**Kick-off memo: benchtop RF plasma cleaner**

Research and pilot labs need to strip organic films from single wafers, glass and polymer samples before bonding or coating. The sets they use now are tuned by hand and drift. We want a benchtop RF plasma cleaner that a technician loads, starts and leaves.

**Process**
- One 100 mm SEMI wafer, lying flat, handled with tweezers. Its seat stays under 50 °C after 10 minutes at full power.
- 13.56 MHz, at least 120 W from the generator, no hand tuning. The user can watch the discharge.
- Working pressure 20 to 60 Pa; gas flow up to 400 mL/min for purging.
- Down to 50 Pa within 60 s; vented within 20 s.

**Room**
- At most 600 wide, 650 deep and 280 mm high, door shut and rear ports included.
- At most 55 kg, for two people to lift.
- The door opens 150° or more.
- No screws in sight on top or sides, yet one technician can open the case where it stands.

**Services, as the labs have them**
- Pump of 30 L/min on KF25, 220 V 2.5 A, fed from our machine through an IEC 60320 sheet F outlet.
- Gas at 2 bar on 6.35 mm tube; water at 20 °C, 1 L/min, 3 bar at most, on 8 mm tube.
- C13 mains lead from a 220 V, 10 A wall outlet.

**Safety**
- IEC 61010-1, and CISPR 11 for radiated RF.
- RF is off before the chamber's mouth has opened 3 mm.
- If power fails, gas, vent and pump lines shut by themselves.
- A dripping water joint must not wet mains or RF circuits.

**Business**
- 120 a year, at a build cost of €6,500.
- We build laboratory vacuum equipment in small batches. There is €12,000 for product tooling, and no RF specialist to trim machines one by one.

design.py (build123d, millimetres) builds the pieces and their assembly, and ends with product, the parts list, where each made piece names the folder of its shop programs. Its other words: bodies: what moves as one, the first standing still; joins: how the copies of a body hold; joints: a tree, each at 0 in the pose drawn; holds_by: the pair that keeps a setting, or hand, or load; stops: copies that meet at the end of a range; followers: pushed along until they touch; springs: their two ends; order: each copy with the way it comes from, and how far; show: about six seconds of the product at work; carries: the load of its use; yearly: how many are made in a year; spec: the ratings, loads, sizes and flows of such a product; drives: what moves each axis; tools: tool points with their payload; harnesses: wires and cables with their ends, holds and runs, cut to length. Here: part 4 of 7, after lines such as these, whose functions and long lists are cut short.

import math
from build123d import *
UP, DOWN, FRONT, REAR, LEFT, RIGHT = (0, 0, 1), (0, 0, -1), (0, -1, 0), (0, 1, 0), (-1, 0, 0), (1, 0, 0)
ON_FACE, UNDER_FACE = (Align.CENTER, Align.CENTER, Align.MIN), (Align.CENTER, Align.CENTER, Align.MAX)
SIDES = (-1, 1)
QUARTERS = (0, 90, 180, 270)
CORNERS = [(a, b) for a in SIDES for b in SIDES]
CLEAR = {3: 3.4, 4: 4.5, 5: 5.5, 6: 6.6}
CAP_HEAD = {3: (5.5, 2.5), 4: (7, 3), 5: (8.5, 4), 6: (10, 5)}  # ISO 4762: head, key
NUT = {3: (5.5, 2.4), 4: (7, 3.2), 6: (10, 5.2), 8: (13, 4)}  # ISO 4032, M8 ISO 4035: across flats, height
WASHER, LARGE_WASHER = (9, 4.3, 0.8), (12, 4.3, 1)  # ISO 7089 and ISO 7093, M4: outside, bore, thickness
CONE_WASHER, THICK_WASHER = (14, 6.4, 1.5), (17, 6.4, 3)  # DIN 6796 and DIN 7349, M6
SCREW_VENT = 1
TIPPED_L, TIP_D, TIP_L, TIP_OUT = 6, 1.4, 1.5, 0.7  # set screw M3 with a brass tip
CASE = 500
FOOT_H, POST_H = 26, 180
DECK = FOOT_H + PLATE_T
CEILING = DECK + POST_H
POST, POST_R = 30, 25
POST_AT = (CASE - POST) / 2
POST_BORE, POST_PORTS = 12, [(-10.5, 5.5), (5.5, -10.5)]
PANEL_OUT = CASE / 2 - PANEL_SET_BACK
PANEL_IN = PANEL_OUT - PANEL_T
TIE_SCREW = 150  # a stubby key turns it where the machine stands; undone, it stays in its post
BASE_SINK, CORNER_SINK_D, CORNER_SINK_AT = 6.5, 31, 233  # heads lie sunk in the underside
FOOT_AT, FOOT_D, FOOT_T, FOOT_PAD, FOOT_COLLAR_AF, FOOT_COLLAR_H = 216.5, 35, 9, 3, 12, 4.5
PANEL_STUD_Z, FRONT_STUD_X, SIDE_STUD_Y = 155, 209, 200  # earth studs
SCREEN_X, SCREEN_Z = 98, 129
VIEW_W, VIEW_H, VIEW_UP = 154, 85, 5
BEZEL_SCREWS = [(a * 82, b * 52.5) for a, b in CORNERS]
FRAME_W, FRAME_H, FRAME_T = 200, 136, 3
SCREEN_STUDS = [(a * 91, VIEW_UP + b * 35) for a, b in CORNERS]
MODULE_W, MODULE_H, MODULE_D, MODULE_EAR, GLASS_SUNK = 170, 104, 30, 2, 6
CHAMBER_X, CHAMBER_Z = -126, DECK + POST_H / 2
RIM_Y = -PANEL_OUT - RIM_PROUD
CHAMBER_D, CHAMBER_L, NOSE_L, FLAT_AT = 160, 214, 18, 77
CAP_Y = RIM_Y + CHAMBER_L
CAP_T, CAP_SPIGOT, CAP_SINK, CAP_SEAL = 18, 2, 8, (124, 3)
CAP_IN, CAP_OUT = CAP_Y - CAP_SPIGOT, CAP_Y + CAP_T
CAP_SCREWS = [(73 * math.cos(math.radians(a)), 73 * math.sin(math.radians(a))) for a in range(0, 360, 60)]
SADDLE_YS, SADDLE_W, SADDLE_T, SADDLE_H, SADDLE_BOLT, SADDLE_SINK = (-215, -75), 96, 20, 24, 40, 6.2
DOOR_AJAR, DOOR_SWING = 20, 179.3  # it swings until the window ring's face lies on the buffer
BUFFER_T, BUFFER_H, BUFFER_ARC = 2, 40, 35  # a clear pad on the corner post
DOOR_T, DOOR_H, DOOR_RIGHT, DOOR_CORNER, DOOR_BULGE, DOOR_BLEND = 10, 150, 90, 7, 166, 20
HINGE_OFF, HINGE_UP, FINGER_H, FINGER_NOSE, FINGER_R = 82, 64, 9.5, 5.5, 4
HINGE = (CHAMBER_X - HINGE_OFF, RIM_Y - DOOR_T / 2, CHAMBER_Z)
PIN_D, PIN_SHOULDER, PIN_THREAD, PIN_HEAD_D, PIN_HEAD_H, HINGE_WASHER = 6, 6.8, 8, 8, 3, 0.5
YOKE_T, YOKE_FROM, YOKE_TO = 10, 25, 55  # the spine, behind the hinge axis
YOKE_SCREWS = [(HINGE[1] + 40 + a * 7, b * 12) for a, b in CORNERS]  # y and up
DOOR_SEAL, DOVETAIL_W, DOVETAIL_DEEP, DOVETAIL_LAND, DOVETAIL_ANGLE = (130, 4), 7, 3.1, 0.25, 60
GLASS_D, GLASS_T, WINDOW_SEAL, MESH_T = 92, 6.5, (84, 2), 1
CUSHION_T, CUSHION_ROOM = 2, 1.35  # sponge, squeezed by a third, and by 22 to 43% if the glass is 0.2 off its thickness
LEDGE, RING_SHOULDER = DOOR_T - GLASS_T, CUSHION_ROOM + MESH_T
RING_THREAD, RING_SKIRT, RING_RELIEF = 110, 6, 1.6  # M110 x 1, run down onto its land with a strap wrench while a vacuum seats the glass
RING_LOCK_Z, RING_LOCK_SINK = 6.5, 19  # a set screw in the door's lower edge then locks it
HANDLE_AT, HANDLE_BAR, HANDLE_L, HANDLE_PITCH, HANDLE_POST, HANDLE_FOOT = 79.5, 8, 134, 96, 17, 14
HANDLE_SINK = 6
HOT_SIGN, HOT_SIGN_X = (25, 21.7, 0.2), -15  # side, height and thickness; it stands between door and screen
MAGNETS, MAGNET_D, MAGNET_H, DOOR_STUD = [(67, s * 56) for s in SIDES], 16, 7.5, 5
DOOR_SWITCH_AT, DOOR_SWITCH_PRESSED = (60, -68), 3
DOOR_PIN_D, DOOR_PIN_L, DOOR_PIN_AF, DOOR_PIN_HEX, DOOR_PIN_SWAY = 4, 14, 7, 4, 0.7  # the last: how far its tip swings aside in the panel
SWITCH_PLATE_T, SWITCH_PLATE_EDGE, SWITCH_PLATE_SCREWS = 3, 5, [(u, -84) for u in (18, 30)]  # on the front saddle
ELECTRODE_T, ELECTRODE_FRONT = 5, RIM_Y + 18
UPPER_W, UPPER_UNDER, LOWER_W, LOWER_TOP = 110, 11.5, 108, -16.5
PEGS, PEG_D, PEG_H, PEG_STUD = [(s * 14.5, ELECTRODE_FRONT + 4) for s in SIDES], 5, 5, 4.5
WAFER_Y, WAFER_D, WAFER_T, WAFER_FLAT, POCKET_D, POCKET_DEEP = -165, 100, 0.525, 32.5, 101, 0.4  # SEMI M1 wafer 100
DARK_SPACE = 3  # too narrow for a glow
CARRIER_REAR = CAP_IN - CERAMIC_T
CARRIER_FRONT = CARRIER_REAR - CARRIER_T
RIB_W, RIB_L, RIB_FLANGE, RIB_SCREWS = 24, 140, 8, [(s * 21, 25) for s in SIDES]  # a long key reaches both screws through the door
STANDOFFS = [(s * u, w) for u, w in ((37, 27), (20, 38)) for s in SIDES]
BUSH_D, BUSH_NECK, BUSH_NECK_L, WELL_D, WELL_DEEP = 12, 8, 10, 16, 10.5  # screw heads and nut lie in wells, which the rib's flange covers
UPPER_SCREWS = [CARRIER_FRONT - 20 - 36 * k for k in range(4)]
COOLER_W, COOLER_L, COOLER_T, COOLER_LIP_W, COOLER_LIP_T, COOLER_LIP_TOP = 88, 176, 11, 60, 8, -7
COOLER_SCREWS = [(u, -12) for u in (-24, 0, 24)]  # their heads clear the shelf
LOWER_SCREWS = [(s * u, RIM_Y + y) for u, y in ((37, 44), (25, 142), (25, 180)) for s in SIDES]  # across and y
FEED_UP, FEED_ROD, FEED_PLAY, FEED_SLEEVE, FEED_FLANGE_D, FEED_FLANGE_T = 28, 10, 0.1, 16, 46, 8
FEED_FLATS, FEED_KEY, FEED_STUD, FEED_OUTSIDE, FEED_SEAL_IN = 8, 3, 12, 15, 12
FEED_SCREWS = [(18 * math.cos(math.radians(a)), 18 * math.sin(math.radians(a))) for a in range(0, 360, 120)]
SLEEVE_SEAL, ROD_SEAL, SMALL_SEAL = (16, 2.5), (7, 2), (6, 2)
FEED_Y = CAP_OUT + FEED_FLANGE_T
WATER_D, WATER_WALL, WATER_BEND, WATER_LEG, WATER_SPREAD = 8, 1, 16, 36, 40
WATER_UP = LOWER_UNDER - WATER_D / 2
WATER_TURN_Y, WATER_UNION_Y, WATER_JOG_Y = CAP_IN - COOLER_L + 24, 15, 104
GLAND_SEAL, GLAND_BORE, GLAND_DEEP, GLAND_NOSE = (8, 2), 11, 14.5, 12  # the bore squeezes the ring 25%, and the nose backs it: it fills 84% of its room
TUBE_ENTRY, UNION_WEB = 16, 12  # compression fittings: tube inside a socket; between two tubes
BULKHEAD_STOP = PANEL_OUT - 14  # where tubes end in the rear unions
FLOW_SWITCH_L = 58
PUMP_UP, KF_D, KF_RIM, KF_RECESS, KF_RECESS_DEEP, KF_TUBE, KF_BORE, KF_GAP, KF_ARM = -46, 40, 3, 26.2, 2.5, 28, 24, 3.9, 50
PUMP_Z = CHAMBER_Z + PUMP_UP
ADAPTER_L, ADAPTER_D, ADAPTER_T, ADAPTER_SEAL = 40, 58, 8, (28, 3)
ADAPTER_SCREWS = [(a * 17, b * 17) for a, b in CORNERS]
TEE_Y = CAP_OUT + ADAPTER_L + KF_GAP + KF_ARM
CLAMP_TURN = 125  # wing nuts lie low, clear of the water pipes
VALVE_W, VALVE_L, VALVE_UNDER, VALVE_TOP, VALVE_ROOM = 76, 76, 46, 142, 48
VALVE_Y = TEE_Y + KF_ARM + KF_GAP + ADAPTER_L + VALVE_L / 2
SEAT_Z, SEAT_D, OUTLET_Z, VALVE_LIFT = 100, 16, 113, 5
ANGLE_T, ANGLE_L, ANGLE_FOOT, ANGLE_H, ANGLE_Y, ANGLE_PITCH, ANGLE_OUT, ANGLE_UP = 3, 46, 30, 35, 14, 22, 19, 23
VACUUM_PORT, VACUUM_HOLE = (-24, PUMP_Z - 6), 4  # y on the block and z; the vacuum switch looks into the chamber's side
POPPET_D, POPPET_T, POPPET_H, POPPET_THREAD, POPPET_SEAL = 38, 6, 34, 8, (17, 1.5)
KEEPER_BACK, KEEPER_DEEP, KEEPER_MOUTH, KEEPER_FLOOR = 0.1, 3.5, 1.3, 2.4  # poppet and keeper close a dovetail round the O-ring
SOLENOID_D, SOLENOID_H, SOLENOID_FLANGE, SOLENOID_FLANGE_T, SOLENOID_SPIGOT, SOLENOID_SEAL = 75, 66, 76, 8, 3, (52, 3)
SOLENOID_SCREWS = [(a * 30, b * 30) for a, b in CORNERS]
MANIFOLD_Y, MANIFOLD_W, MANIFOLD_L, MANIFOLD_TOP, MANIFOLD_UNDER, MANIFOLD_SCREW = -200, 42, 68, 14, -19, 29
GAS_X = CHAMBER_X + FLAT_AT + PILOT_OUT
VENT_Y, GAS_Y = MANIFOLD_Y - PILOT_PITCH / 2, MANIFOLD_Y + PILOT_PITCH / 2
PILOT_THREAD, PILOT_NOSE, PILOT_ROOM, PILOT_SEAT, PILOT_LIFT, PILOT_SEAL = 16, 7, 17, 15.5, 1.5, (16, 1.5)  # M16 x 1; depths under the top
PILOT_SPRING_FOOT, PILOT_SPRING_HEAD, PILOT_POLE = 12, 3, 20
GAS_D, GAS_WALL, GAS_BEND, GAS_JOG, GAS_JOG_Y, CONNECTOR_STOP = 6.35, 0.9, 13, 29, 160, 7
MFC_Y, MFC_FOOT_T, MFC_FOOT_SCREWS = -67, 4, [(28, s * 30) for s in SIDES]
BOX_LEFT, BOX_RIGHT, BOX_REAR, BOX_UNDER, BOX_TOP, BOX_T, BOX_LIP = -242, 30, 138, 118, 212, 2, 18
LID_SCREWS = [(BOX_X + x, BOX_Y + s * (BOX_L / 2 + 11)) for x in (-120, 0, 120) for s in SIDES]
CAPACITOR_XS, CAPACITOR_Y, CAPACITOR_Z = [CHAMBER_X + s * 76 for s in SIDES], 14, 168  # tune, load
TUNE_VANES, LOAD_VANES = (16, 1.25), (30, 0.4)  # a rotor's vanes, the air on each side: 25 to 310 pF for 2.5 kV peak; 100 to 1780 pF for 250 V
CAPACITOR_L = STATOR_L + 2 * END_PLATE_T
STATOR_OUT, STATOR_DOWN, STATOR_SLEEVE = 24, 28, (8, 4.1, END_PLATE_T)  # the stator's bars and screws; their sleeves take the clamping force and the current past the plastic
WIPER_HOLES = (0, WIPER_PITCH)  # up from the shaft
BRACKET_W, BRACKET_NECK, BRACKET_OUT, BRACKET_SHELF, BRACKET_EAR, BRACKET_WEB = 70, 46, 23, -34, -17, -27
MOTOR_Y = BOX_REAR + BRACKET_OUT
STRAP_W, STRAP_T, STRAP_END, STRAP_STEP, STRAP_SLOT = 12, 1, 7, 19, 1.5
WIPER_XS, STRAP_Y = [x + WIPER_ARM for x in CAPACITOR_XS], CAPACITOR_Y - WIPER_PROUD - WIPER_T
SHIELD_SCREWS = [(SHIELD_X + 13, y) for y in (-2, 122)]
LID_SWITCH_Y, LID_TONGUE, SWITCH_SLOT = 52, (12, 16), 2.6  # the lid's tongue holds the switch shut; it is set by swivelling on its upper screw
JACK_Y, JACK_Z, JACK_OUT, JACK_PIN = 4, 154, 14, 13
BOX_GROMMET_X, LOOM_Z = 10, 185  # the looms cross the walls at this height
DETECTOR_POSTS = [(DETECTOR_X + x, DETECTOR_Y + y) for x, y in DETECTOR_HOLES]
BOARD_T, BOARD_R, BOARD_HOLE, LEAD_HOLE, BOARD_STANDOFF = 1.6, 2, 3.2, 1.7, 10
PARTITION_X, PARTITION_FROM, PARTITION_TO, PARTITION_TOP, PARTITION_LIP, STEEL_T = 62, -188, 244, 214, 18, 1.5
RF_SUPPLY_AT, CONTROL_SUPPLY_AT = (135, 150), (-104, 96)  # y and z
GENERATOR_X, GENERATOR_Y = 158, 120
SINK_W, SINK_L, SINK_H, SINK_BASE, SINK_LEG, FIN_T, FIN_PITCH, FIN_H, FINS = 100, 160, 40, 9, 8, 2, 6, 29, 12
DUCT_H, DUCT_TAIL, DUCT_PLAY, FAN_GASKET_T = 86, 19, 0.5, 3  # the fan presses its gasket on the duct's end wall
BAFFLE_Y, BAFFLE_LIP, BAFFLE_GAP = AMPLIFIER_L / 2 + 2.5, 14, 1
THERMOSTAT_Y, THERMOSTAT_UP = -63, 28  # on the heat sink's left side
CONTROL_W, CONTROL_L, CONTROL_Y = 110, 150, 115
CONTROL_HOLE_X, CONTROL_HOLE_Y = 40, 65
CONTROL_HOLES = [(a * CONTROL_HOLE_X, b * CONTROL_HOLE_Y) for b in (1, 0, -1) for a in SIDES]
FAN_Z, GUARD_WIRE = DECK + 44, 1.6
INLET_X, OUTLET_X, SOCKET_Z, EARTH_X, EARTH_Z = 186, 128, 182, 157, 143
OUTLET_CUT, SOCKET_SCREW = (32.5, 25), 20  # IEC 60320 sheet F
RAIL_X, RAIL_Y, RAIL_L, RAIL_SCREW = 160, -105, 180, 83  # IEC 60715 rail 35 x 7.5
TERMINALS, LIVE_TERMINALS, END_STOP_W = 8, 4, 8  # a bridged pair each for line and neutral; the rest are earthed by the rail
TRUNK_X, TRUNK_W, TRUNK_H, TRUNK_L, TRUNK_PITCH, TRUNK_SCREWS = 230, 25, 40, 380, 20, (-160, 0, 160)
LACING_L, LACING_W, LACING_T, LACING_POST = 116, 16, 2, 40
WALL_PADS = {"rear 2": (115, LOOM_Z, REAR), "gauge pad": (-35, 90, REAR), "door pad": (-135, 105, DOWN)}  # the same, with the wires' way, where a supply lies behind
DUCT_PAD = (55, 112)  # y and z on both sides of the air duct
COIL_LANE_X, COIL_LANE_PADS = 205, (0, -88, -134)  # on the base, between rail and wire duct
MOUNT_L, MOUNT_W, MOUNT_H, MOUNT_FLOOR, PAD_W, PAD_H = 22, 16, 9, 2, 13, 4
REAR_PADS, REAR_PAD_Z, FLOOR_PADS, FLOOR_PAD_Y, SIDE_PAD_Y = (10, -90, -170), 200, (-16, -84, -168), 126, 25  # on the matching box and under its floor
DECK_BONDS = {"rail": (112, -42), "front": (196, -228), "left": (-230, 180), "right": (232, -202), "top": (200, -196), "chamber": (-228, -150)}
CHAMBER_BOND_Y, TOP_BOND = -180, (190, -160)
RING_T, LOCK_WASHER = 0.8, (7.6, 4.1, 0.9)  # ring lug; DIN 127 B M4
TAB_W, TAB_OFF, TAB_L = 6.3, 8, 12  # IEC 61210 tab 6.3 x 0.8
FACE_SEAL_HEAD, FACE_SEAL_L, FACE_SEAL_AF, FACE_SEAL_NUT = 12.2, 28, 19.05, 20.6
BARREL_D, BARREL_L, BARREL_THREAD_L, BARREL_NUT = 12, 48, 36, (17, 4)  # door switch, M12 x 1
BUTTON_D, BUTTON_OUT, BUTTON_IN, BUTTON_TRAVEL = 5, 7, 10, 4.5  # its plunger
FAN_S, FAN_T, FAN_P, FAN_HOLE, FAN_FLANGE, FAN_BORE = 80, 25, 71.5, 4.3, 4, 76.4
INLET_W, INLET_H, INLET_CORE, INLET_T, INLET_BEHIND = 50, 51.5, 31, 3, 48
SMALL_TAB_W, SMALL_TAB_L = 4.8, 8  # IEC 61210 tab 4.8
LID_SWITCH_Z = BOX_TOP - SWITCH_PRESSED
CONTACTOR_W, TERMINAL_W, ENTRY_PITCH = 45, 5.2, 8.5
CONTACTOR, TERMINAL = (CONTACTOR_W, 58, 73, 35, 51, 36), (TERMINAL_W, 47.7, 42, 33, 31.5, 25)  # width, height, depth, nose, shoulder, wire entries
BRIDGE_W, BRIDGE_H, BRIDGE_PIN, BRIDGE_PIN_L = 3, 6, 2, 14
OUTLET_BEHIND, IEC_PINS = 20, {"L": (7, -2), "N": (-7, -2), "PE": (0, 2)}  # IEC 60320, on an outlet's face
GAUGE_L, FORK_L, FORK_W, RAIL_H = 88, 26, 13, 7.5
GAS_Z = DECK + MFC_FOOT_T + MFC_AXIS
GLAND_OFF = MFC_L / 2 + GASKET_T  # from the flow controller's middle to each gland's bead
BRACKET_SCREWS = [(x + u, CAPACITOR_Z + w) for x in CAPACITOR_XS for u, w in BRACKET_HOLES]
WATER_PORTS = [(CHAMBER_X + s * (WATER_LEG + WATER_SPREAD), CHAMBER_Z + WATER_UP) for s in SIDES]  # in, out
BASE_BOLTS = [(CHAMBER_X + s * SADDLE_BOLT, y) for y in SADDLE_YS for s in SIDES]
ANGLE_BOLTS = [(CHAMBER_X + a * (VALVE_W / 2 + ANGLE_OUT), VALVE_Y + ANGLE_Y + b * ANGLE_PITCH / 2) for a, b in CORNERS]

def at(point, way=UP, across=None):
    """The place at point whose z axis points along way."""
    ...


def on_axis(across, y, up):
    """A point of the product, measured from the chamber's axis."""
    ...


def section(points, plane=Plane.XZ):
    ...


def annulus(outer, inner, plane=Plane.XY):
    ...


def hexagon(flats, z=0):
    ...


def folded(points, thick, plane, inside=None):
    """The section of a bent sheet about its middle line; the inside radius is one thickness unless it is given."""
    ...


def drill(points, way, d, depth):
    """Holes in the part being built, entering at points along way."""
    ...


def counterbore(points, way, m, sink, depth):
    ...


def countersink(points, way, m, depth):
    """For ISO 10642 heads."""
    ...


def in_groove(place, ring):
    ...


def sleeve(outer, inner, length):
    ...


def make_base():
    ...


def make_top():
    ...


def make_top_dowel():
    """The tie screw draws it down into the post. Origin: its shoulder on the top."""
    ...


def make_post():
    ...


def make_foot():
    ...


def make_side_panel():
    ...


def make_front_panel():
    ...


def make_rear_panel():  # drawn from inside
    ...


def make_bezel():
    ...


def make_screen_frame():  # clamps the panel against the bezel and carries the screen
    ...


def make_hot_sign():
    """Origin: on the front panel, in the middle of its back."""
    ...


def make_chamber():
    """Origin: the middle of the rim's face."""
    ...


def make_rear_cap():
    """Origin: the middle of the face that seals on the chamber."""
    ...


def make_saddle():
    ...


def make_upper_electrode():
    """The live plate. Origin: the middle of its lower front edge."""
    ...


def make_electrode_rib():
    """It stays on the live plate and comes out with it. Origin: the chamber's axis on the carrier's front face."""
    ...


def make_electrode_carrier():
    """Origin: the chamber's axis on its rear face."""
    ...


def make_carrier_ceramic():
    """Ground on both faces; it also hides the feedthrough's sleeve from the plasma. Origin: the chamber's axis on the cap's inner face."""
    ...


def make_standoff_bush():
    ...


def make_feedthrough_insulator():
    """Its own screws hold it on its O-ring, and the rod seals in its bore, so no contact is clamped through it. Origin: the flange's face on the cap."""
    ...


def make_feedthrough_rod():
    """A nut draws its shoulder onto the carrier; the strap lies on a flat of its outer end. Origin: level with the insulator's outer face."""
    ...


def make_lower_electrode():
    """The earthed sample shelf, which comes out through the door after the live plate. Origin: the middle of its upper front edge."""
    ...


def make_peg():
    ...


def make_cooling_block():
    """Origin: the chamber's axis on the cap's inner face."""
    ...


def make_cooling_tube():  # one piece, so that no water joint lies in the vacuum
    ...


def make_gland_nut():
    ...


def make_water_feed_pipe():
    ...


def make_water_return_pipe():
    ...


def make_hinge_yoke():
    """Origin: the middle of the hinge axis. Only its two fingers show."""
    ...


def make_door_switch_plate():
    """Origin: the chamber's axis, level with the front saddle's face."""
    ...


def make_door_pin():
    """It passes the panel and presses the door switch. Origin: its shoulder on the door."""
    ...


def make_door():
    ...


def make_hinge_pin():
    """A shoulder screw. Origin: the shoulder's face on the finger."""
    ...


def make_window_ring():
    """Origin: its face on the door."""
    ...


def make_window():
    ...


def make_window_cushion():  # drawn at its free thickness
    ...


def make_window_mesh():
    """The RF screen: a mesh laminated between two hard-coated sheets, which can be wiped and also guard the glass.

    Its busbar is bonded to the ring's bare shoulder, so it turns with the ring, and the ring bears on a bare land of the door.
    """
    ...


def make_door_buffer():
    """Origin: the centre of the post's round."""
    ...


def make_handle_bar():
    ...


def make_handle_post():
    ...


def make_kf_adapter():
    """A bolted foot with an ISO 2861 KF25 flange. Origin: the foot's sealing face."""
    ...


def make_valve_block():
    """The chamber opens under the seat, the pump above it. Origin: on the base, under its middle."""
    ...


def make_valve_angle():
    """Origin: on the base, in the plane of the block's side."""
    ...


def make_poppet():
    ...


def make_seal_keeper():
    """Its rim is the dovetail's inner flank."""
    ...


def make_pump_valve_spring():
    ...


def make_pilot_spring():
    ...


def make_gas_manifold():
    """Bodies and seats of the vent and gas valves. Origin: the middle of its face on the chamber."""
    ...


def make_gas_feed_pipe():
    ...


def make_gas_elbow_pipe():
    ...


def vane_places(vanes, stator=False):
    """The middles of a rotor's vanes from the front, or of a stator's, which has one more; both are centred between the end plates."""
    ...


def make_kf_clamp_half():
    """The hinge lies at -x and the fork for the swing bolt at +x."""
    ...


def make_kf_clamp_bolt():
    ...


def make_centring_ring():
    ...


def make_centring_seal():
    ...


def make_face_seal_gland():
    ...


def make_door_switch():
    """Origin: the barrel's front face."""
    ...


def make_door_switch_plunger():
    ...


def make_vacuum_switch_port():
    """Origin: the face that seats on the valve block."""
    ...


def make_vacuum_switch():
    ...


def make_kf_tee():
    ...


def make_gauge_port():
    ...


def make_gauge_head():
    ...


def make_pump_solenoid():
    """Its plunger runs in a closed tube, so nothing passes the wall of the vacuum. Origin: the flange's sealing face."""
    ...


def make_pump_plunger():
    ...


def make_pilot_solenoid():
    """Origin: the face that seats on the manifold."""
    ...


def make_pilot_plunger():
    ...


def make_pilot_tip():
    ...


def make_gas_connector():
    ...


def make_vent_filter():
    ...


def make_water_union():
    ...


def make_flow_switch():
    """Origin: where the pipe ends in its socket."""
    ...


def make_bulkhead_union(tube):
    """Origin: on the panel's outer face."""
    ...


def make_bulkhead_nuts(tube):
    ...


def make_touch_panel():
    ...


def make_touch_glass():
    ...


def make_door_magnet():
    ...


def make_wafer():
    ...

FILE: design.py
def make_rail_device(width, height, depth, nose, shoulder, entry):
    """Origin: under the rail, which runs along x."""
    with BuildPart() as device:
        with Locations((0, 0, 2)):
            Box(width, height, shoulder + 5.5, align=ON_FACE)
            Box(width, nose, depth + 5.5, align=ON_FACE)
            Box(width, 32, 5.5, align=ON_FACE, mode=Mode.SUBTRACT)
        with Locations((0, 0, RAIL_H)):
            Box(width, 35.1, 1.05, align=UNDER_FACE, mode=Mode.SUBTRACT)
        with GridLocations(ENTRY_PITCH, 0, max(int(width // ENTRY_PITCH), 1), 1):
            with Locations(*[(0, s * height / 2, entry) for s in SIDES]):
                Box(4, 16, 8, mode=Mode.SUBTRACT)  # wire entries
            with Locations(*[(0, s * (height + nose) / 4, shoulder + RAIL_H) for s in SIDES]):
                Cylinder(2, 5, align=UNDER_FACE, mode=Mode.SUBTRACT)  # the clamping screws lie in these
    return device.part


def make_rail_terminal():
    top = TERMINAL[2] + RAIL_H
    with BuildPart() as terminal:
        add(make_rail_device(*TERMINAL))
        with Locations((0, 0, top)):
            Box(TERMINAL_W, BRIDGE_W + 0.2, BRIDGE_H, align=UNDER_FACE, mode=Mode.SUBTRACT)
        drill([(0, 0, top)], DOWN, BRIDGE_PIN, BRIDGE_H + BRIDGE_PIN_L + 1)
    return terminal.part


def make_terminal_bridge():
    with BuildPart() as bridge:
        Box(2 * TERMINAL_W - 1, BRIDGE_W, BRIDGE_H, align=UNDER_FACE)
        with GridLocations(TERMINAL_W, 0, 2, 1):
            Cylinder(BRIDGE_PIN / 2, BRIDGE_H + BRIDGE_PIN_L, align=UNDER_FACE)
    return bridge.part


def make_end_stop():
    with BuildPart() as stop:
        with Locations((0, 0, 2)):
            Box(END_STOP_W, 44, 32, align=ON_FACE)
            Box(END_STOP_W, 32, 5.5, align=ON_FACE, mode=Mode.SUBTRACT)
        with Locations((0, 0, 7.5)):
            Box(END_STOP_W, 35, 1, align=UNDER_FACE, mode=Mode.SUBTRACT)
    return stop.part


def make_wire_duct():
    with BuildPart() as duct:
        Box(TRUNK_W, TRUNK_L, TRUNK_H, align=ON_FACE)
        with Locations((0, 0, TRUNK_H)):
            Box(TRUNK_W + 1.2, TRUNK_L, 2, align=UNDER_FACE)  # beads for the cover
        with Locations((0, 0, 2)):
            Box(TRUNK_W - 3, TRUNK_L, TRUNK_H, align=ON_FACE, mode=Mode.SUBTRACT)
        with Locations((0, 0, 10)):
            with GridLocations(0, TRUNK_PITCH, 1, TRUNK_L // TRUNK_PITCH - 1):
                Box(2 * TRUNK_W, 8, TRUNK_H, align=ON_FACE, mode=Mode.SUBTRACT)
        drill([(0, y, 0) for y in TRUNK_SCREWS], UP, CLEAR[4], 2)
    return duct.part


def make_wire_duct_cover():
    w = TRUNK_W / 2
    with BuildPart() as cover:
        half = [(w + 1.8, 1.2), (w + 1.8, -3.5), (w + 0.6, -3.5), (w, -2), (w + 0.6, -2), (w + 0.6, 0)]
        extrude(section(half + [(-x, z) for x, z in reversed(half)]), TRUNK_L / 2, both=True)
    return cover.part


def make_pump_outlet():
    with BuildPart() as outlet:
        with BuildSketch():
            RectangleRounded(2 * SOCKET_SCREW + 10, OUTLET_CUT[1] + 4, 5)
        extrude(amount=INLET_T)
        with BuildSketch():
            RectangleRounded(OUTLET_CUT[0] - 0.4, OUTLET_CUT[1] - 0.4, 2.3)
        extrude(amount=-OUTLET_BEHIND)
        with BuildSketch(Plane.XY.offset(INLET_T)):
            RectangleRounded(28, 20.5, 2)
            Polygon((-11.5, -7.7), (11.5, -7.7), (11.5, 3), (6.8, 7.7), (-6.8, 7.7), (-11.5, 3), align=None, mode=Mode.SUBTRACT)
            with Locations(*IEC_PINS.values()):
                Rectangle(2.4, 5)
        extrude(amount=-17, mode=Mode.SUBTRACT)
        with Locations(*[(x, y, -OUTLET_BEHIND) for x, y in IEC_PINS.values()]):
            Box(0.8, SMALL_TAB_W, SMALL_TAB_L, align=UNDER_FACE)
        countersink([(s * SOCKET_SCREW, 0, INLET_T) for s in SIDES], DOWN, 3, INLET_T)
    return outlet.part


def make_fan_guard():
    with BuildPart() as guard:
        with BuildSketch():
            for r in (38, 32, 26, 20, 14, 8):
                Circle(r + GUARD_WIRE / 2)
                Circle(r - GUARD_WIRE / 2, mode=Mode.SUBTRACT)
            for turn in (45, 135):
                Rectangle(FAN_P * math.sqrt(2), GUARD_WIRE, rotation=turn)
            with GridLocations(FAN_P, FAN_P, 2, 2):
                Circle(4)
                Circle(CLEAR[4] / 2, mode=Mode.SUBTRACT)
        extrude(amount=GUARD_WIRE)
    return guard.part


def make_fan_gasket():
    with BuildPart() as gasket:
        with BuildSketch():
            RectangleRounded(FAN_S, FAN_S, 3.5)
            Circle(FAN_BORE / 2, mode=Mode.SUBTRACT)
        extrude(amount=FAN_GASKET_T)
    return gasket.part


def make_grommet(hole, bore, panel):
    with BuildPart() as grommet:
        with Locations((0, 0, 1), (0, 0, -panel - 1)):
            Cylinder(hole / 2 + 2.5, 2)
        fillet(grommet.edges(), 0.8)
        Cylinder(hole / 2, panel, align=UNDER_FACE)
        Hole(bore / 2)
        fillet(grommet.edges().filter_by(GeomType.CIRCLE).filter_by(lambda edge: abs(edge.radius - bore / 2) < 0.01), 0.4)
    return grommet.part


def make_tie_mount():
    """The wires lie along x; the tie passes under them, over the screw's head."""
    with BuildPart() as mount:
        with BuildSketch():
            RectangleRounded(MOUNT_L, MOUNT_W, 3)
        extrude(amount=MOUNT_H)
        with Locations((0, 0, MOUNT_H - 2)):
            Box(5.5, MOUNT_W, 2.5, align=UNDER_FACE, mode=Mode.SUBTRACT)
        counterbore([(0, 0, MOUNT_H)], DOWN, 4, MOUNT_H - MOUNT_FLOOR, MOUNT_H)
    return mount.part


def make_tie_pad():
    with BuildPart() as pad:
        with BuildSketch():
            RectangleRounded(PAD_W, PAD_W, 1)
        extrude(amount=1.5)
        Box(7, 5, PAD_H, align=ON_FACE)
        with Locations((0, 0, 1.5)):
            Box(4, 5, 1.5, align=ON_FACE, mode=Mode.SUBTRACT)
    return pad.part


def make_earth_tab():
    with BuildPart() as tab:
        extrude(folded([(0, RING_T / 2), (TAB_OFF, RING_T / 2), (TAB_OFF, TAB_L)], RING_T, Plane.XZ), TAB_W / 2, both=True)
        Cylinder(4, RING_T, align=ON_FACE)
        drill([(0, 0, 0)], UP, 4.3, RING_T)
    return tab.part


# Standard parts


def shank(m, length):
    return [(m / 2, 0.1 * m - length), (0.4 * m, -length), (0, -length)]


def make_cap_screw(m, length):
    head, key = CAP_HEAD[m]
    with BuildPart() as screw:
        revolve(section([(0, m), (0.45 * head, m), (head / 2, 0.9 * m), (head / 2, 0), (m / 2, 0)] + shank(m, length)), Axis.Z)
        extrude(hexagon(key, m), -0.55 * m, mode=Mode.SUBTRACT)
    return screw.part


def make_button_screw(m, length):
    with BuildPart() as screw:
        with BuildSketch(Plane.XZ):
            with BuildLine():
                Polyline((0.95 * m, 0.08 * m), (0.95 * m, 0), (m / 2, 0), *shank(m, length), (0, 0.55 * m), (0.42 * m, 0.55 * m))
                RadiusArc((0.42 * m, 0.55 * m), (0.95 * m, 0.08 * m), m)
            make_face()
        revolve(axis=Axis.Z)
        extrude(hexagon((m + 1) / 2, 0.55 * m), -0.33 * m, mode=Mode.SUBTRACT)
    return screw.part


def make_countersunk_screw(m, length):
    with BuildPart() as screw:
        revolve(section([(0, 0), (1.12 * m, 0), (m / 2, -0.62 * m)] + shank(m, length)), Axis.Z)
        extrude(hexagon((m + 1) / 2), -0.44 * m, mode=Mode.SUBTRACT)
    return screw.part


def vented(screw):
    """A bore along its axis lets the pump empty the blind hole under it."""
    with BuildPart() as part:
        add(screw)
        Hole(SCREW_VENT / 2)
    return part.part


def make_set_screw(m, length):
    with BuildPart() as screw:
        revolve(section([(0, 0), (m / 2, 0)] + shank(m, length)), Axis.Z)
        extrude(hexagon(m / 2), -0.6 * m, mode=Mode.SUBTRACT)
    return screw.part


def make_tipped_screw():
    """Origin: the end of its brass tip."""
    with BuildPart() as screw:
        with Locations((0, 0, TIPPED_L)):
            add(make_set_screw(3, TIPPED_L - TIP_OUT))
        drill([(0, 0, 0)], UP, TIP_D, TIP_L)
    return screw.part


def make_screw_tip():
    with BuildPart() as tip:
        Cylinder(TIP_D / 2, TIP_L, align=ON_FACE)
    return tip.part


def make_rod(m, length):
    with BuildPart() as rod:
        revolve(section([(0, 0), (m / 2, 0)] + shank(m, length)), Axis.Z)
    return rod.part

def make_nut(m, size=None):
    flats, height = size or NUT[m]
    with BuildPart() as nut:
        extrude(hexagon(flats), height)
        Hole(m / 2)
    return nut.part


def make_lock_nut(m):
    with BuildPart() as nut:
        add(make_nut(m))
        extrude(annulus(1.6 * m, m), 1.25 * m)  # the collar round the nylon ring
    return nut.part


def make_hex_screw(m, length):
    with BuildPart() as screw:
        extrude(hexagon(NUT[m][0]), 0.7 * m)
        add(make_rod(m, length))
    return screw.part


def make_clinch_nut(m, neck, body, height):
    with BuildPart() as nut:
        extrude(annulus(body, m), height)
        extrude(annulus(neck, m), -0.9)
    return nut.part


def make_clinch_stud(m, length):
    with BuildPart() as stud:
        Cylinder(m / 2, length, align=ON_FACE)
    return stud.part


def make_earth_stud():
    with BuildPart() as stud:
        Cylinder(2.75, 1, align=ON_FACE)
        Cylinder(2, 12, align=ON_FACE)
    return stud.part


def make_pillar(m, flats, length):
    with BuildPart() as pillar:
        extrude(hexagon(flats), length)
        Cylinder(m / 2, 2 * m, align=UNDER_FACE)
        drill([(0, 0, length)], DOWN, m, 2.5 * m)
    return pillar.part


def make_foot_pad():
    with BuildPart() as pad:
        Cone(14, 17, FOOT_PAD, align=UNDER_FACE)
    return pad.part


def make_o_ring(ring):
    with BuildPart() as seal:
        Torus(sum(ring) / 2, ring[1] / 2)
    return seal.part


# Places

DOOR = Pos(HINGE) * Rot(0, 0, -DOOR_AJAR) * at((HINGE_OFF, DOOR_T / 2, 0), FRONT)
BEZEL, SCREEN_FRAME = (at((SCREEN_X, -y, SCREEN_Z), FRONT) for y in (PANEL_OUT, PANEL_IN))
TOUCH = SCREEN_FRAME * Pos(0, VIEW_UP, -FRAME_T)
EARTH_STUDS = [at((FRONT_STUD_X, -PANEL_IN, PANEL_STUD_Z), REAR), at((EARTH_X, PANEL_IN, EARTH_Z), FRONT),
               at((-PANEL_IN, SIDE_STUD_Y, PANEL_STUD_Z), RIGHT), at((PANEL_IN, -SIDE_STUD_Y, PANEL_STUD_Z), LEFT)]
ON_RING, ON_WASHER = Pos(0, 0, RING_T), Pos(0, 0, RING_T + LOCK_WASHER[2])
STUD_SEATS = [stud * Pos(0, 0, 1) for stud in EARTH_STUDS]  # where the ring lugs lie
STUD_SEATS += [STUD_SEATS[1] * ON_WASHER * Pos(0, 0, NUT[4][1])]  # the inlet's earth has a nut of its own under this one
BOND_SEATS = {name: Pos(x, y, DECK) for name, (x, y) in DECK_BONDS.items()} | {"chamber wall": at(on_axis(-FLAT_AT, CHAMBER_BOND_Y, 0), LEFT)}
TOP_SEAT = at((*TOP_BOND, CEILING), DOWN)
DOOR_SWITCH = at(on_axis(DOOR_SWITCH_AT[0], RIM_Y + DOOR_PIN_L - DOOR_SWITCH_PRESSED + BUTTON_OUT, DOOR_SWITCH_AT[1]), FRONT)
SWITCH_PLATE = at(on_axis(0, SADDLE_YS[0] - SADDLE_T / 2, 0), FRONT)
RING_LOCK = DOOR * at((0, -RING_THREAD / 2, RING_LOCK_Z), FRONT)
WELLS = [at(on_axis(u, CARRIER_FRONT + WELL_DEEP, w), FRONT) for u, w in STANDOFFS]
FEED_WELL = at(on_axis(0, CARRIER_FRONT + WELL_DEEP, FEED_UP), FRONT)
FEED = at(on_axis(0, FEED_Y, FEED_UP), REAR)
ADAPTERS = [at((CHAMBER_X, CAP_OUT, PUMP_Z), REAR), at((CHAMBER_X, VALVE_Y - VALVE_L / 2, PUMP_Z), FRONT), at((CHAMBER_X, VALVE_Y + VALVE_L / 2, OUTLET_Z), REAR)]
KF_JOINTS = [at((CHAMBER_X, TEE_Y + s * (KF_ARM + KF_GAP / 2), PUMP_Z), FRONT) * Rot(0, 0, -CLAMP_TURN) for s in SIDES]
KF_JOINTS += [at((CHAMBER_X + KF_ARM + KF_GAP / 2, TEE_Y, PUMP_Z), RIGHT) * Rot(0, 0, -CLAMP_TURN)]
GAUGE = at((CHAMBER_X + KF_ARM + KF_GAP, TEE_Y, PUMP_Z), RIGHT)
SEAT, SOLENOID = Pos(CHAMBER_X, VALVE_Y, SEAT_Z), Pos(CHAMBER_X, VALVE_Y, VALVE_TOP)
ANGLES = [at((CHAMBER_X + s * VALVE_W / 2, VALVE_Y + ANGLE_Y, DECK), UP, (-s, 0, 0)) for s in SIDES]
ANGLE_SEATS = [Pos(x, y, DECK + ANGLE_T) for x, y in ANGLE_BOLTS] + [angle * at((-ANGLE_T, s * ANGLE_PITCH / 2, ANGLE_UP), LEFT) for angle in ANGLES for s in SIDES]
VACUUM_SWITCH = at((CHAMBER_X + VALVE_W / 2, VALVE_Y + VACUUM_PORT[0], VACUUM_PORT[1]), RIGHT)
PILOTS = [Pos(GAS_X, y, CHAMBER_Z + MANIFOLD_TOP) for y in (VENT_Y, GAS_Y)]
MFC = at((GAS_X, MFC_Y, DECK + MFC_FOOT_T), UP, FRONT)
FACE_SEALS = [at((GAS_X, MFC_Y + s * GLAND_OFF, GAS_Z), (0, s, 0)) for s in SIDES]
WATER_BULKHEADS = [at((x, PANEL_OUT, z), REAR) for x, z in WATER_PORTS]
FLOW_SWITCH = WATER_BULKHEADS[1] * Pos(0, 0, BULKHEAD_STOP - FLOW_SWITCH_L - PANEL_OUT)
GAS_BULKHEAD = at((GAS_X + GAS_JOG, PANEL_OUT, GAS_Z), REAR)
CAPACITORS = [at((x, CAPACITOR_Y, CAPACITOR_Z), REAR, LEFT) for x in CAPACITOR_XS]
ROTOR_STACKS, STATOR_STACKS = ([[place * Pos(0, 0, z) for z in vane_places(vanes, stator)] for place, vanes in zip(CAPACITORS, (TUNE_VANES, LOAD_VANES))] for stator in (False, True))
STATOR_BARS = [[place * Pos(s * STATOR_OUT, -STATOR_DOWN) for s in SIDES] for place in CAPACITORS]
STATOR_SEATS = [place * at((s * STATOR_OUT, -STATOR_DOWN, z), way, (s, 0, 0)) for place in CAPACITORS for z, way in ((0, DOWN), (CAPACITOR_L, UP)) for s in SIDES]
LUG_SEATS, LEAD_SEAT = [STATOR_SEATS[k] for k in (2, 5)], STATOR_SEATS[4]  # the coil's ends; where the RF enters the load stator
PLAIN_SEATS = [STATOR_SEATS[k] for k in (0, 1, 3, 6, 7)]
WIPER_SEATS = [at((x, STRAP_Y - STRAP_T, CAPACITOR_Z + w), FRONT) for x in WIPER_XS for w in WIPER_HOLES]
MOTORS = [at((x, MOTOR_Y, CAPACITOR_Z), FRONT, LEFT) for x in CAPACITOR_XS]
FORK_Z = CAPACITOR_Z + BRACKET_SHELF
CLINCH_NUTS = ([at((x, y, BOX_TOP - BOX_T), DOWN) for x, y in LID_SCREWS] + [at((x, y, BOX_UNDER), DOWN) for x, y in SHIELD_SCREWS]
               + [at((x, BOX_REAR - BOX_T, z), FRONT) for x, z in BRACKET_SCREWS])
JACK = at((BOX_RIGHT, JACK_Y, JACK_Z), RIGHT)
LID_SWITCH = at((BOX_RIGHT, LID_SWITCH_Y, LID_SWITCH_Z), RIGHT)
BOARD_POSTS = [Pos(x, y, BOX_UNDER) for x, y in DETECTOR_POSTS] + [Pos(GENERATOR_X + x, CONTROL_Y + y, DECK + DUCT_H) for x, y in CONTROL_HOLES]
GENERATOR = Pos(GENERATOR_X, GENERATOR_Y, DECK)
BAFFLE = GENERATOR * at((0, BAFFLE_Y, SINK_H), UP, FRONT)
THERMOSTAT = GENERATOR * at((-SINK_W / 2, THERMOSTAT_Y, THERMOSTAT_UP), LEFT)
ON_BOARD = Pos(0, 0, BOARD_STANDOFF + BOARD_T)
LACING = Pos(GENERATOR_X, CONTROL_Y - CONTROL_HOLE_Y, DECK + DUCT_H + LACING_POST) * ON_BOARD
TIE_PADS = {**{f"box {k}": ("Matching box-1", at((x, BOX_REAR, REAR_PAD_Z), REAR)) for k, x in enumerate(REAR_PADS, 1)},
            **{f"floor {k}": ("Matching box-1", at((x, FLOOR_PAD_Y, BOX_UNDER), DOWN)) for k, x in enumerate(FLOOR_PADS, 1)},
            "box side": ("Matching box-1", at((BOX_RIGHT - BOX_T, SIDE_PAD_Y, LOOM_Z), LEFT)),
            **{name: ("Partition-1", at((PARTITION_X, y, z), LEFT, way)) for name, (y, z, way) in WALL_PADS.items()},
            **{name: ("Air duct-1", at((GENERATOR_X + s * (SINK_W / 2 + STEEL_T), *DUCT_PAD), (s, 0, 0), DOWN)) for name, s in (("duct right", 1), ("duct left", -1))},
            **{f"lane {k}": ("Base-1", at((COIL_LANE_X, y, DECK), UP, FRONT)) for k, y in enumerate(COIL_LANE_PADS, 1)}}
RF_SUPPLY_PLACE, CONTROL_SUPPLY_PLACE = at((PARTITION_X + STEEL_T, *RF_SUPPLY_AT), RIGHT, FRONT), at((PARTITION_X + STEEL_T, *CONTROL_SUPPLY_AT), RIGHT, REAR)
RAIL = at((RAIL_X, RAIL_Y, DECK), UP, REAR)
RAIL_ROW = 2 * CONTACTOR_W + TERMINALS * TERMINAL_W
CONTACTOR_PLACES = [RAIL * Pos((k + 0.5) * CONTACTOR_W - RAIL_ROW / 2, 0) for k in range(2)]
TERMINAL_PLACES = [RAIL * Pos(RAIL_ROW / 2 - (k + 0.5) * TERMINAL_W, 0) for k in reversed(range(TERMINALS))]
FAN = at((GENERATOR_X, PANEL_IN, FAN_Z), FRONT, DOWN)
INLET, OUTLET = (at((x, PANEL_OUT, SOCKET_Z), REAR, LEFT) for x in (INLET_X, OUTLET_X))
FLIP = Rot(180, 0, 0)


def placed(piece, places):
    return [place * piece for place in places]


if __name__ == "__main__":
    assembly = Compound(children=[
        Pos(0, 0, FOOT_H) * make_base(),  # Base-1
        Pos(0, 0, CEILING) * make_top(),  # Top-1
        *placed(make_post(), [Rot(0, 0, a) * Pos(POST_AT, POST_AT, DECK) for a in QUARTERS]),  # Post
        *placed(make_cap_screw(4, 16), [Rot(0, 0, a) * at((POST_AT + x, POST_AT + y, FOOT_H + BASE_SINK), DOWN) for a in QUARTERS for x, y in POST_PORTS]),  # Post screw
        *placed(make_top_dowel(), [Pos(a * POST_AT, b * POST_AT, CEILING) for a, b in CORNERS]),  # Top dowel
        *placed(make_cap_screw(6, TIE_SCREW), [at((a * POST_AT, b * POST_AT, FOOT_H + BASE_SINK), DOWN) for a, b in CORNERS]),  # Tie screw
        *placed(make_foot(), [Pos(a * FOOT_AT, b * FOOT_AT, FOOT_PAD) for a, b in CORNERS]),  # Foot
        *placed(make_foot_pad(), [Pos(a * FOOT_AT, b * FOOT_AT, FOOT_PAD) for a, b in CORNERS]),  # Foot pad
        *placed(make_nut(8), [at((a * FOOT_AT, b * FOOT_AT, FOOT_H), DOWN, REAR) for a, b in CORNERS]),  # Foot nut
        at((0, -PANEL_OUT, 0), FRONT) * make_front_panel(),  # Front panel-1
        at((0, PANEL_IN, 0), FRONT) * make_rear_panel(),  # Rear panel-1
        *placed(make_side_panel(), [at((s * PANEL_OUT, 0, 0), (s, 0, 0), (0, s, 0)) for s in SIDES]),  # Side panel
        *placed(make_earth_stud(), EARTH_STUDS),  # Earth stud
        *placed(sleeve(*LOCK_WASHER), [seat * ON_RING for seat in STUD_SEATS]),  # Earth washer
        *placed(make_nut(4), [seat * ON_WASHER for seat in STUD_SEATS]),  # Earth nut
        *placed(sleeve(*LOCK_WASHER), [seat * ON_RING for seat in (*BOND_SEATS.values(), TOP_SEAT)]),  # Bonding washer
        *placed(make_button_screw(4, 8), [seat * ON_WASHER for seat in (*BOND_SEATS.values(), TOP_SEAT)]),  # Bonding screw
        TOP_SEAT * make_earth_tab(),  # Earth tab-1
        BEZEL * make_bezel(),  # Bezel-1
        at((HOT_SIGN_X, -PANEL_OUT, CHAMBER_Z), FRONT) * make_hot_sign(),  # Hot sign-1
        SCREEN_FRAME * make_screen_frame(),  # Screen frame-1
        *placed(make_countersunk_screw(3, 8), [SCREEN_FRAME * at((x, y, -FRAME_T), DOWN) for x, y in BEZEL_SCREWS]),  # Bezel screw
        *placed(make_clinch_stud(3, 10), [SCREEN_FRAME * at((x, y, 0), DOWN) for x, y in SCREEN_STUDS]),  # Screen stud
        *placed(make_nut(3), [SCREEN_FRAME * at((x, y, -FRAME_T - MODULE_EAR), DOWN) for x, y in SCREEN_STUDS]),  # Screen nut
        TOUCH * make_touch_panel(),  # Touch panel-1
        TOUCH * make_touch_glass(),  # Touch glass-1
        Pos(POST_R - CASE / 2, POST_R - CASE / 2, CHAMBER_Z) * Rot(0, 0, -90 - BUFFER_ARC) * make_door_buffer(),  # Door buffer-1

        Pos(on_axis(0, RIM_Y, 0)) * make_chamber(),  # Chamber-1
        *placed(make_saddle(), [Pos(CHAMBER_X, y, DECK) for y in SADDLE_YS]),  # Saddle
        *placed(make_cap_screw(6, 16), [at((CHAMBER_X, y, DECK + SADDLE_SINK), DOWN) for y in SADDLE_YS]),  # Saddle screw
        *placed(make_cap_screw(6, 16), [at((x, y, FOOT_H + BASE_SINK), DOWN) for x, y in BASE_BOLTS]),  # Base bolt
        Pos(on_axis(0, CAP_Y, 0)) * make_rear_cap(),  # Rear cap-1
        in_groove(at(on_axis(0, CAP_Y, 0), REAR), CAP_SEAL) * make_o_ring(CAP_SEAL),  # Cap seal-1
        *placed(make_cap_screw(5, 20), [at(on_axis(u, CAP_OUT - CAP_SINK, w), REAR) for u, w in CAP_SCREWS]),  # Cap screw
        Pos(on_axis(0, ELECTRODE_FRONT, UPPER_UNDER)) * make_upper_electrode(),  # Upper electrode-1
        Pos(on_axis(0, CARRIER_FRONT, 0)) * make_electrode_rib(),  # Electrode rib-1
        *placed(vented(make_countersunk_screw(4, 12)), [at(on_axis(0, y, UPPER_UNDER), DOWN) for y in UPPER_SCREWS]),  # Upper electrode screw
        *placed(vented(make_cap_screw(5, 20)), [at(on_axis(u, CARRIER_FRONT - RIB_FLANGE, w), FRONT) for u, w in RIB_SCREWS]),  # Rib screw
        Pos(on_axis(0, CARRIER_REAR, 0)) * make_electrode_carrier(),  # Electrode carrier-1
        Pos(on_axis(0, CAP_IN, 0)) * make_carrier_ceramic(),  # Carrier ceramic-1
        *placed(make_standoff_bush(), WELLS),  # Standoff bush
        *placed(sleeve(*WASHER), [well * Pos(0, 0, DARK_SPACE) for well in WELLS]),  # Standoff washer
        *placed(vented(make_cap_screw(4, 25)), [well * Pos(0, 0, DARK_SPACE + WASHER[2]) for well in WELLS]),  # Standoff screw
        FEED * Pos(0, 0, -FEED_FLANGE_T) * make_feedthrough_insulator(),  # Feedthrough insulator-1
        *placed(make_button_screw(4, 16), [FEED * Pos(x, y) for x, y in FEED_SCREWS]),  # Insulator screw
        FEED * make_feedthrough_rod(),  # Feedthrough rod-1
        in_groove(at(on_axis(0, CAP_OUT, FEED_UP), FRONT), SLEEVE_SEAL) * make_o_ring(SLEEVE_SEAL),  # Insulator seal-1
        FEED * Pos(0, 0, -FEED_SEAL_IN) * make_o_ring(ROD_SEAL),  # Rod seal-1
        FEED_WELL * sleeve(*CONE_WASHER),  # Feedthrough washer-1
        FEED_WELL * Pos(0, 0, CONE_WASHER[2]) * make_nut(6),  # Feedthrough nut-1
        Pos(on_axis(0, ELECTRODE_FRONT, LOWER_TOP)) * make_lower_electrode(),  # Lower electrode-1
        *placed(make_peg(), [Pos(on_axis(u, y, LOWER_TOP)) for u, y in PEGS]),  # Peg
        *placed(make_countersunk_screw(4, 12), [Pos(on_axis(u, y, LOWER_TOP)) for u, y in LOWER_SCREWS]),  # Lower electrode screw
        Pos(on_axis(0, WAFER_Y, LOWER_TOP - POCKET_DEEP)) * make_wafer(),  # Wafer-1
        Pos(on_axis(0, CAP_IN, 0)) * make_cooling_block(),  # Cooling block-1
        *placed(vented(make_cap_screw(4, 16)), [at(on_axis(u, CAP_IN - COOLER_LIP_T, w), FRONT) for u, w in COOLER_SCREWS]),  # Cooling block screw
        Pos(on_axis(0, CAP_IN, WATER_UP)) * make_cooling_tube(),  # Cooling tube-1
        *placed(make_o_ring(GLAND_SEAL), [at(on_axis(s * WATER_LEG, CAP_OUT - GLAND_DEEP + GLAND_SEAL[1] / 2, WATER_UP), REAR) for s in SIDES]),  # Gland seal
        *placed(make_gland_nut(), [at(on_axis(s * WATER_LEG, CAP_OUT, WATER_UP), REAR) for s in SIDES]),  # Gland nut
        *placed(make_water_union(), [at(on_axis(s * WATER_LEG, WATER_UNION_Y, WATER_UP), REAR, UP) for s in SIDES]),  # Water union
        Pos(on_axis(-WATER_LEG, WATER_UNION_Y + UNION_WEB / 2, WATER_UP)) * make_water_feed_pipe(),  # Water feed pipe-1
        Pos(on_axis(WATER_LEG, WATER_UNION_Y + UNION_WEB / 2, WATER_UP)) * make_water_return_pipe(),  # Water return pipe-1
        FLOW_SWITCH * make_flow_switch(),  # Flow switch-1
        *placed(make_bulkhead_union(WATER_D), WATER_BULKHEADS),  # Water port
        *placed(make_bulkhead_nuts(WATER_D), WATER_BULKHEADS),  # Water port nuts

        Pos(HINGE) * make_hinge_yoke(),  # Hinge yoke-1
        *placed(make_cap_screw(5, 20), [at(on_axis(-HINGE_OFF - YOKE_T / 2, y, w), LEFT) for y, w in YOKE_SCREWS]),  # Yoke screw
        SWITCH_PLATE * make_door_switch_plate(),  # Door switch plate-1
        *placed(make_button_screw(4, 10), [SWITCH_PLATE * Pos(u, w, SWITCH_PLATE_T) for u, w in SWITCH_PLATE_SCREWS]),  # Switch plate screw
        DOOR_SWITCH * make_door_switch(),  # Door switch-1
        DOOR_SWITCH * make_door_switch_plunger(),  # Door switch plunger-1
        *placed(make_nut(BARREL_D, BARREL_NUT), [SWITCH_PLATE * at((*DOOR_SWITCH_AT, z), way, (1, 1, 0)) for z, way in ((0, DOWN), (SWITCH_PLATE_T, UP))]),  # Door switch nut
        *placed(make_hinge_pin(), [Pos(HINGE) * at((0, 0, s * (HINGE_UP + FINGER_H / 2)), (0, 0, s)) for s in SIDES]),  # Hinge pin
        *placed(sleeve(YOKE_T, PIN_D + 0.3, HINGE_WASHER), [Pos(HINGE) * at((0, 0, s * (HINGE_UP + FINGER_H / 2)), (0, 0, s)) for s in SIDES]),  # Hinge washer
        DOOR * make_door(),  # Door-1
        DOOR * Pos(0, 0, DOVETAIL_DEEP - DOOR_SEAL[1] / 2) * make_o_ring(DOOR_SEAL),  # Door seal-1
        in_groove(DOOR * at((0, 0, LEDGE), DOWN), WINDOW_SEAL) * make_o_ring(WINDOW_SEAL),  # Window seal-1
        DOOR * Pos(0, 0, LEDGE) * make_window(),  # Window-1
        DOOR * Pos(0, 0, DOOR_T + (CUSHION_ROOM - CUSHION_T) / 2) * make_window_cushion(),  # Window cushion-1
        DOOR * Pos(0, 0, DOOR_T + RING_SHOULDER) * make_window_mesh(),  # Window mesh-1
        DOOR * Pos(0, 0, DOOR_T) * make_window_ring(),  # Window ring-1
        RING_LOCK * make_tipped_screw(),  # Ring lock screw-1
        RING_LOCK * make_screw_tip(),  # Ring lock tip-1
        DOOR * Pos(HANDLE_AT, 0, DOOR_T + HANDLE_POST) * make_handle_bar(),  # Handle bar-1
        *placed(make_handle_post(), [DOOR * Pos(HANDLE_AT, s * HANDLE_PITCH / 2, DOOR_T) for s in SIDES]),  # Handle post
        *placed(make_cap_screw(4, 25), [DOOR * at((HANDLE_AT, s * HANDLE_PITCH / 2, HANDLE_SINK), DOWN) for s in SIDES]),  # Handle screw
        *placed(make_door_magnet(), [DOOR * Pos(u, w) for u, w in MAGNETS]),  # Door magnet
        DOOR * Pos(*DOOR_SWITCH_AT) * make_door_pin(),  # Door pin-1

        *placed(make_kf_adapter(), ADAPTERS),  # KF adapter
        *placed(make_o_ring(ADAPTER_SEAL), [in_groove(place, ADAPTER_SEAL) for place in ADAPTERS]),  # Adapter seal
        *placed(make_cap_screw(4, 16), [place * Pos(x, y, ADAPTER_T) for place in ADAPTERS for x, y in ADAPTER_SCREWS]),  # Adapter screw
        at((CHAMBER_X, TEE_Y, PUMP_Z), REAR) * make_kf_tee(),  # KF tee-1
        *placed(make_centring_ring(), KF_JOINTS),  # Centring ring
        *placed(make_centring_seal(), KF_JOINTS),  # Centring seal
        *placed(make_kf_clamp_half(), [place * Rot(turn, 0, 0) for place in KF_JOINTS for turn in (0, 180)]),  # KF clamp half
        *placed(make_kf_clamp_bolt(), KF_JOINTS),  # KF clamp bolt
        GAUGE * make_gauge_port(),  # Gauge port-1
        GAUGE * make_gauge_head(),  # Gauge head-1
        Pos(CHAMBER_X, VALVE_Y, DECK) * make_valve_block(),  # Valve block-1
        *placed(make_valve_angle(), ANGLES),  # Valve angle
        *placed(sleeve(*THICK_WASHER), ANGLE_SEATS),  # Angle washer
        *placed(make_cap_screw(6, 16), [seat * Pos(0, 0, THICK_WASHER[2]) for seat in ANGLE_SEATS]),  # Angle screw
        VACUUM_SWITCH * make_vacuum_switch_port(),  # Vacuum switch port-1
        VACUUM_SWITCH * make_vacuum_switch(),  # Vacuum switch-1
        SEAT * make_poppet(),  # Poppet-1
        in_groove(SEAT, POPPET_SEAL) * make_o_ring(POPPET_SEAL),  # Poppet seal-1
        SEAT * make_seal_keeper(),  # Seal keeper-1
        SEAT * at((0, 0, KEEPER_BACK), DOWN) * vented(make_countersunk_screw(3, 8)),  # Keeper screw-1
        SEAT * Pos(0, 0, POPPET_T) * make_pump_valve_spring(),  # Pump valve spring-1
        SEAT * Pos(0, 0, POPPET_H) * make_pump_plunger(),  # Pump solenoid plunger-1

        SOLENOID * make_pump_solenoid(),  # Pump solenoid-1
        in_groove(SOLENOID * FLIP, SOLENOID_SEAL) * make_o_ring(SOLENOID_SEAL),  # Solenoid seal-1
        *placed(make_cap_screw(4, 16), [SOLENOID * Pos(x, y, SOLENOID_FLANGE_T) for x, y in SOLENOID_SCREWS]),  # Solenoid screw

        Pos(on_axis(FLAT_AT, MANIFOLD_Y, 0)) * make_gas_manifold(),  # Gas manifold-1
        *placed(make_o_ring(SMALL_SEAL), [in_groove(at(on_axis(FLAT_AT, y, 0), RIGHT), SMALL_SEAL) for y in (VENT_Y, GAS_Y)]),  # Manifold seal
        *placed(make_cap_screw(4, 50), [at(on_axis(FLAT_AT + MANIFOLD_W, MANIFOLD_Y + s * MANIFOLD_SCREW, 0), RIGHT) for s in SIDES]),  # Manifold screw
        *placed(make_pilot_solenoid(), PILOTS),  # Pilot solenoid
        *placed(make_pilot_plunger(), PILOTS),  # Pilot plunger
        *placed(make_pilot_tip(), PILOTS),  # Pilot tip
        *placed(make_pilot_spring(), [place * Pos(0, 0, -PILOT_SPRING_FOOT) for place in PILOTS]),  # Pilot spring
        *placed(make_o_ring(PILOT_SEAL), [in_groove(place * FLIP, PILOT_SEAL) for place in PILOTS]),  # Pilot seal
        at((GAS_X, VENT_Y, CHAMBER_Z + MANIFOLD_UNDER), DOWN) * make_vent_filter(),  # Vent filter-1
        at((GAS_X, GAS_Y, CHAMBER_Z + MANIFOLD_UNDER), DOWN) * make_gas_connector(),  # Gas connector-1
        Pos(GAS_X, MFC_Y - GLAND_OFF - FACE_SEAL_L, GAS_Z) * make_gas_elbow_pipe(),  # Gas elbow pipe-1
        Pos(GAS_X, MFC_Y + GLAND_OFF + FACE_SEAL_L, GAS_Z) * make_gas_feed_pipe(),  # Gas feed pipe-1
        *placed(make_face_seal_gland(), FACE_SEALS),  # Face seal gland
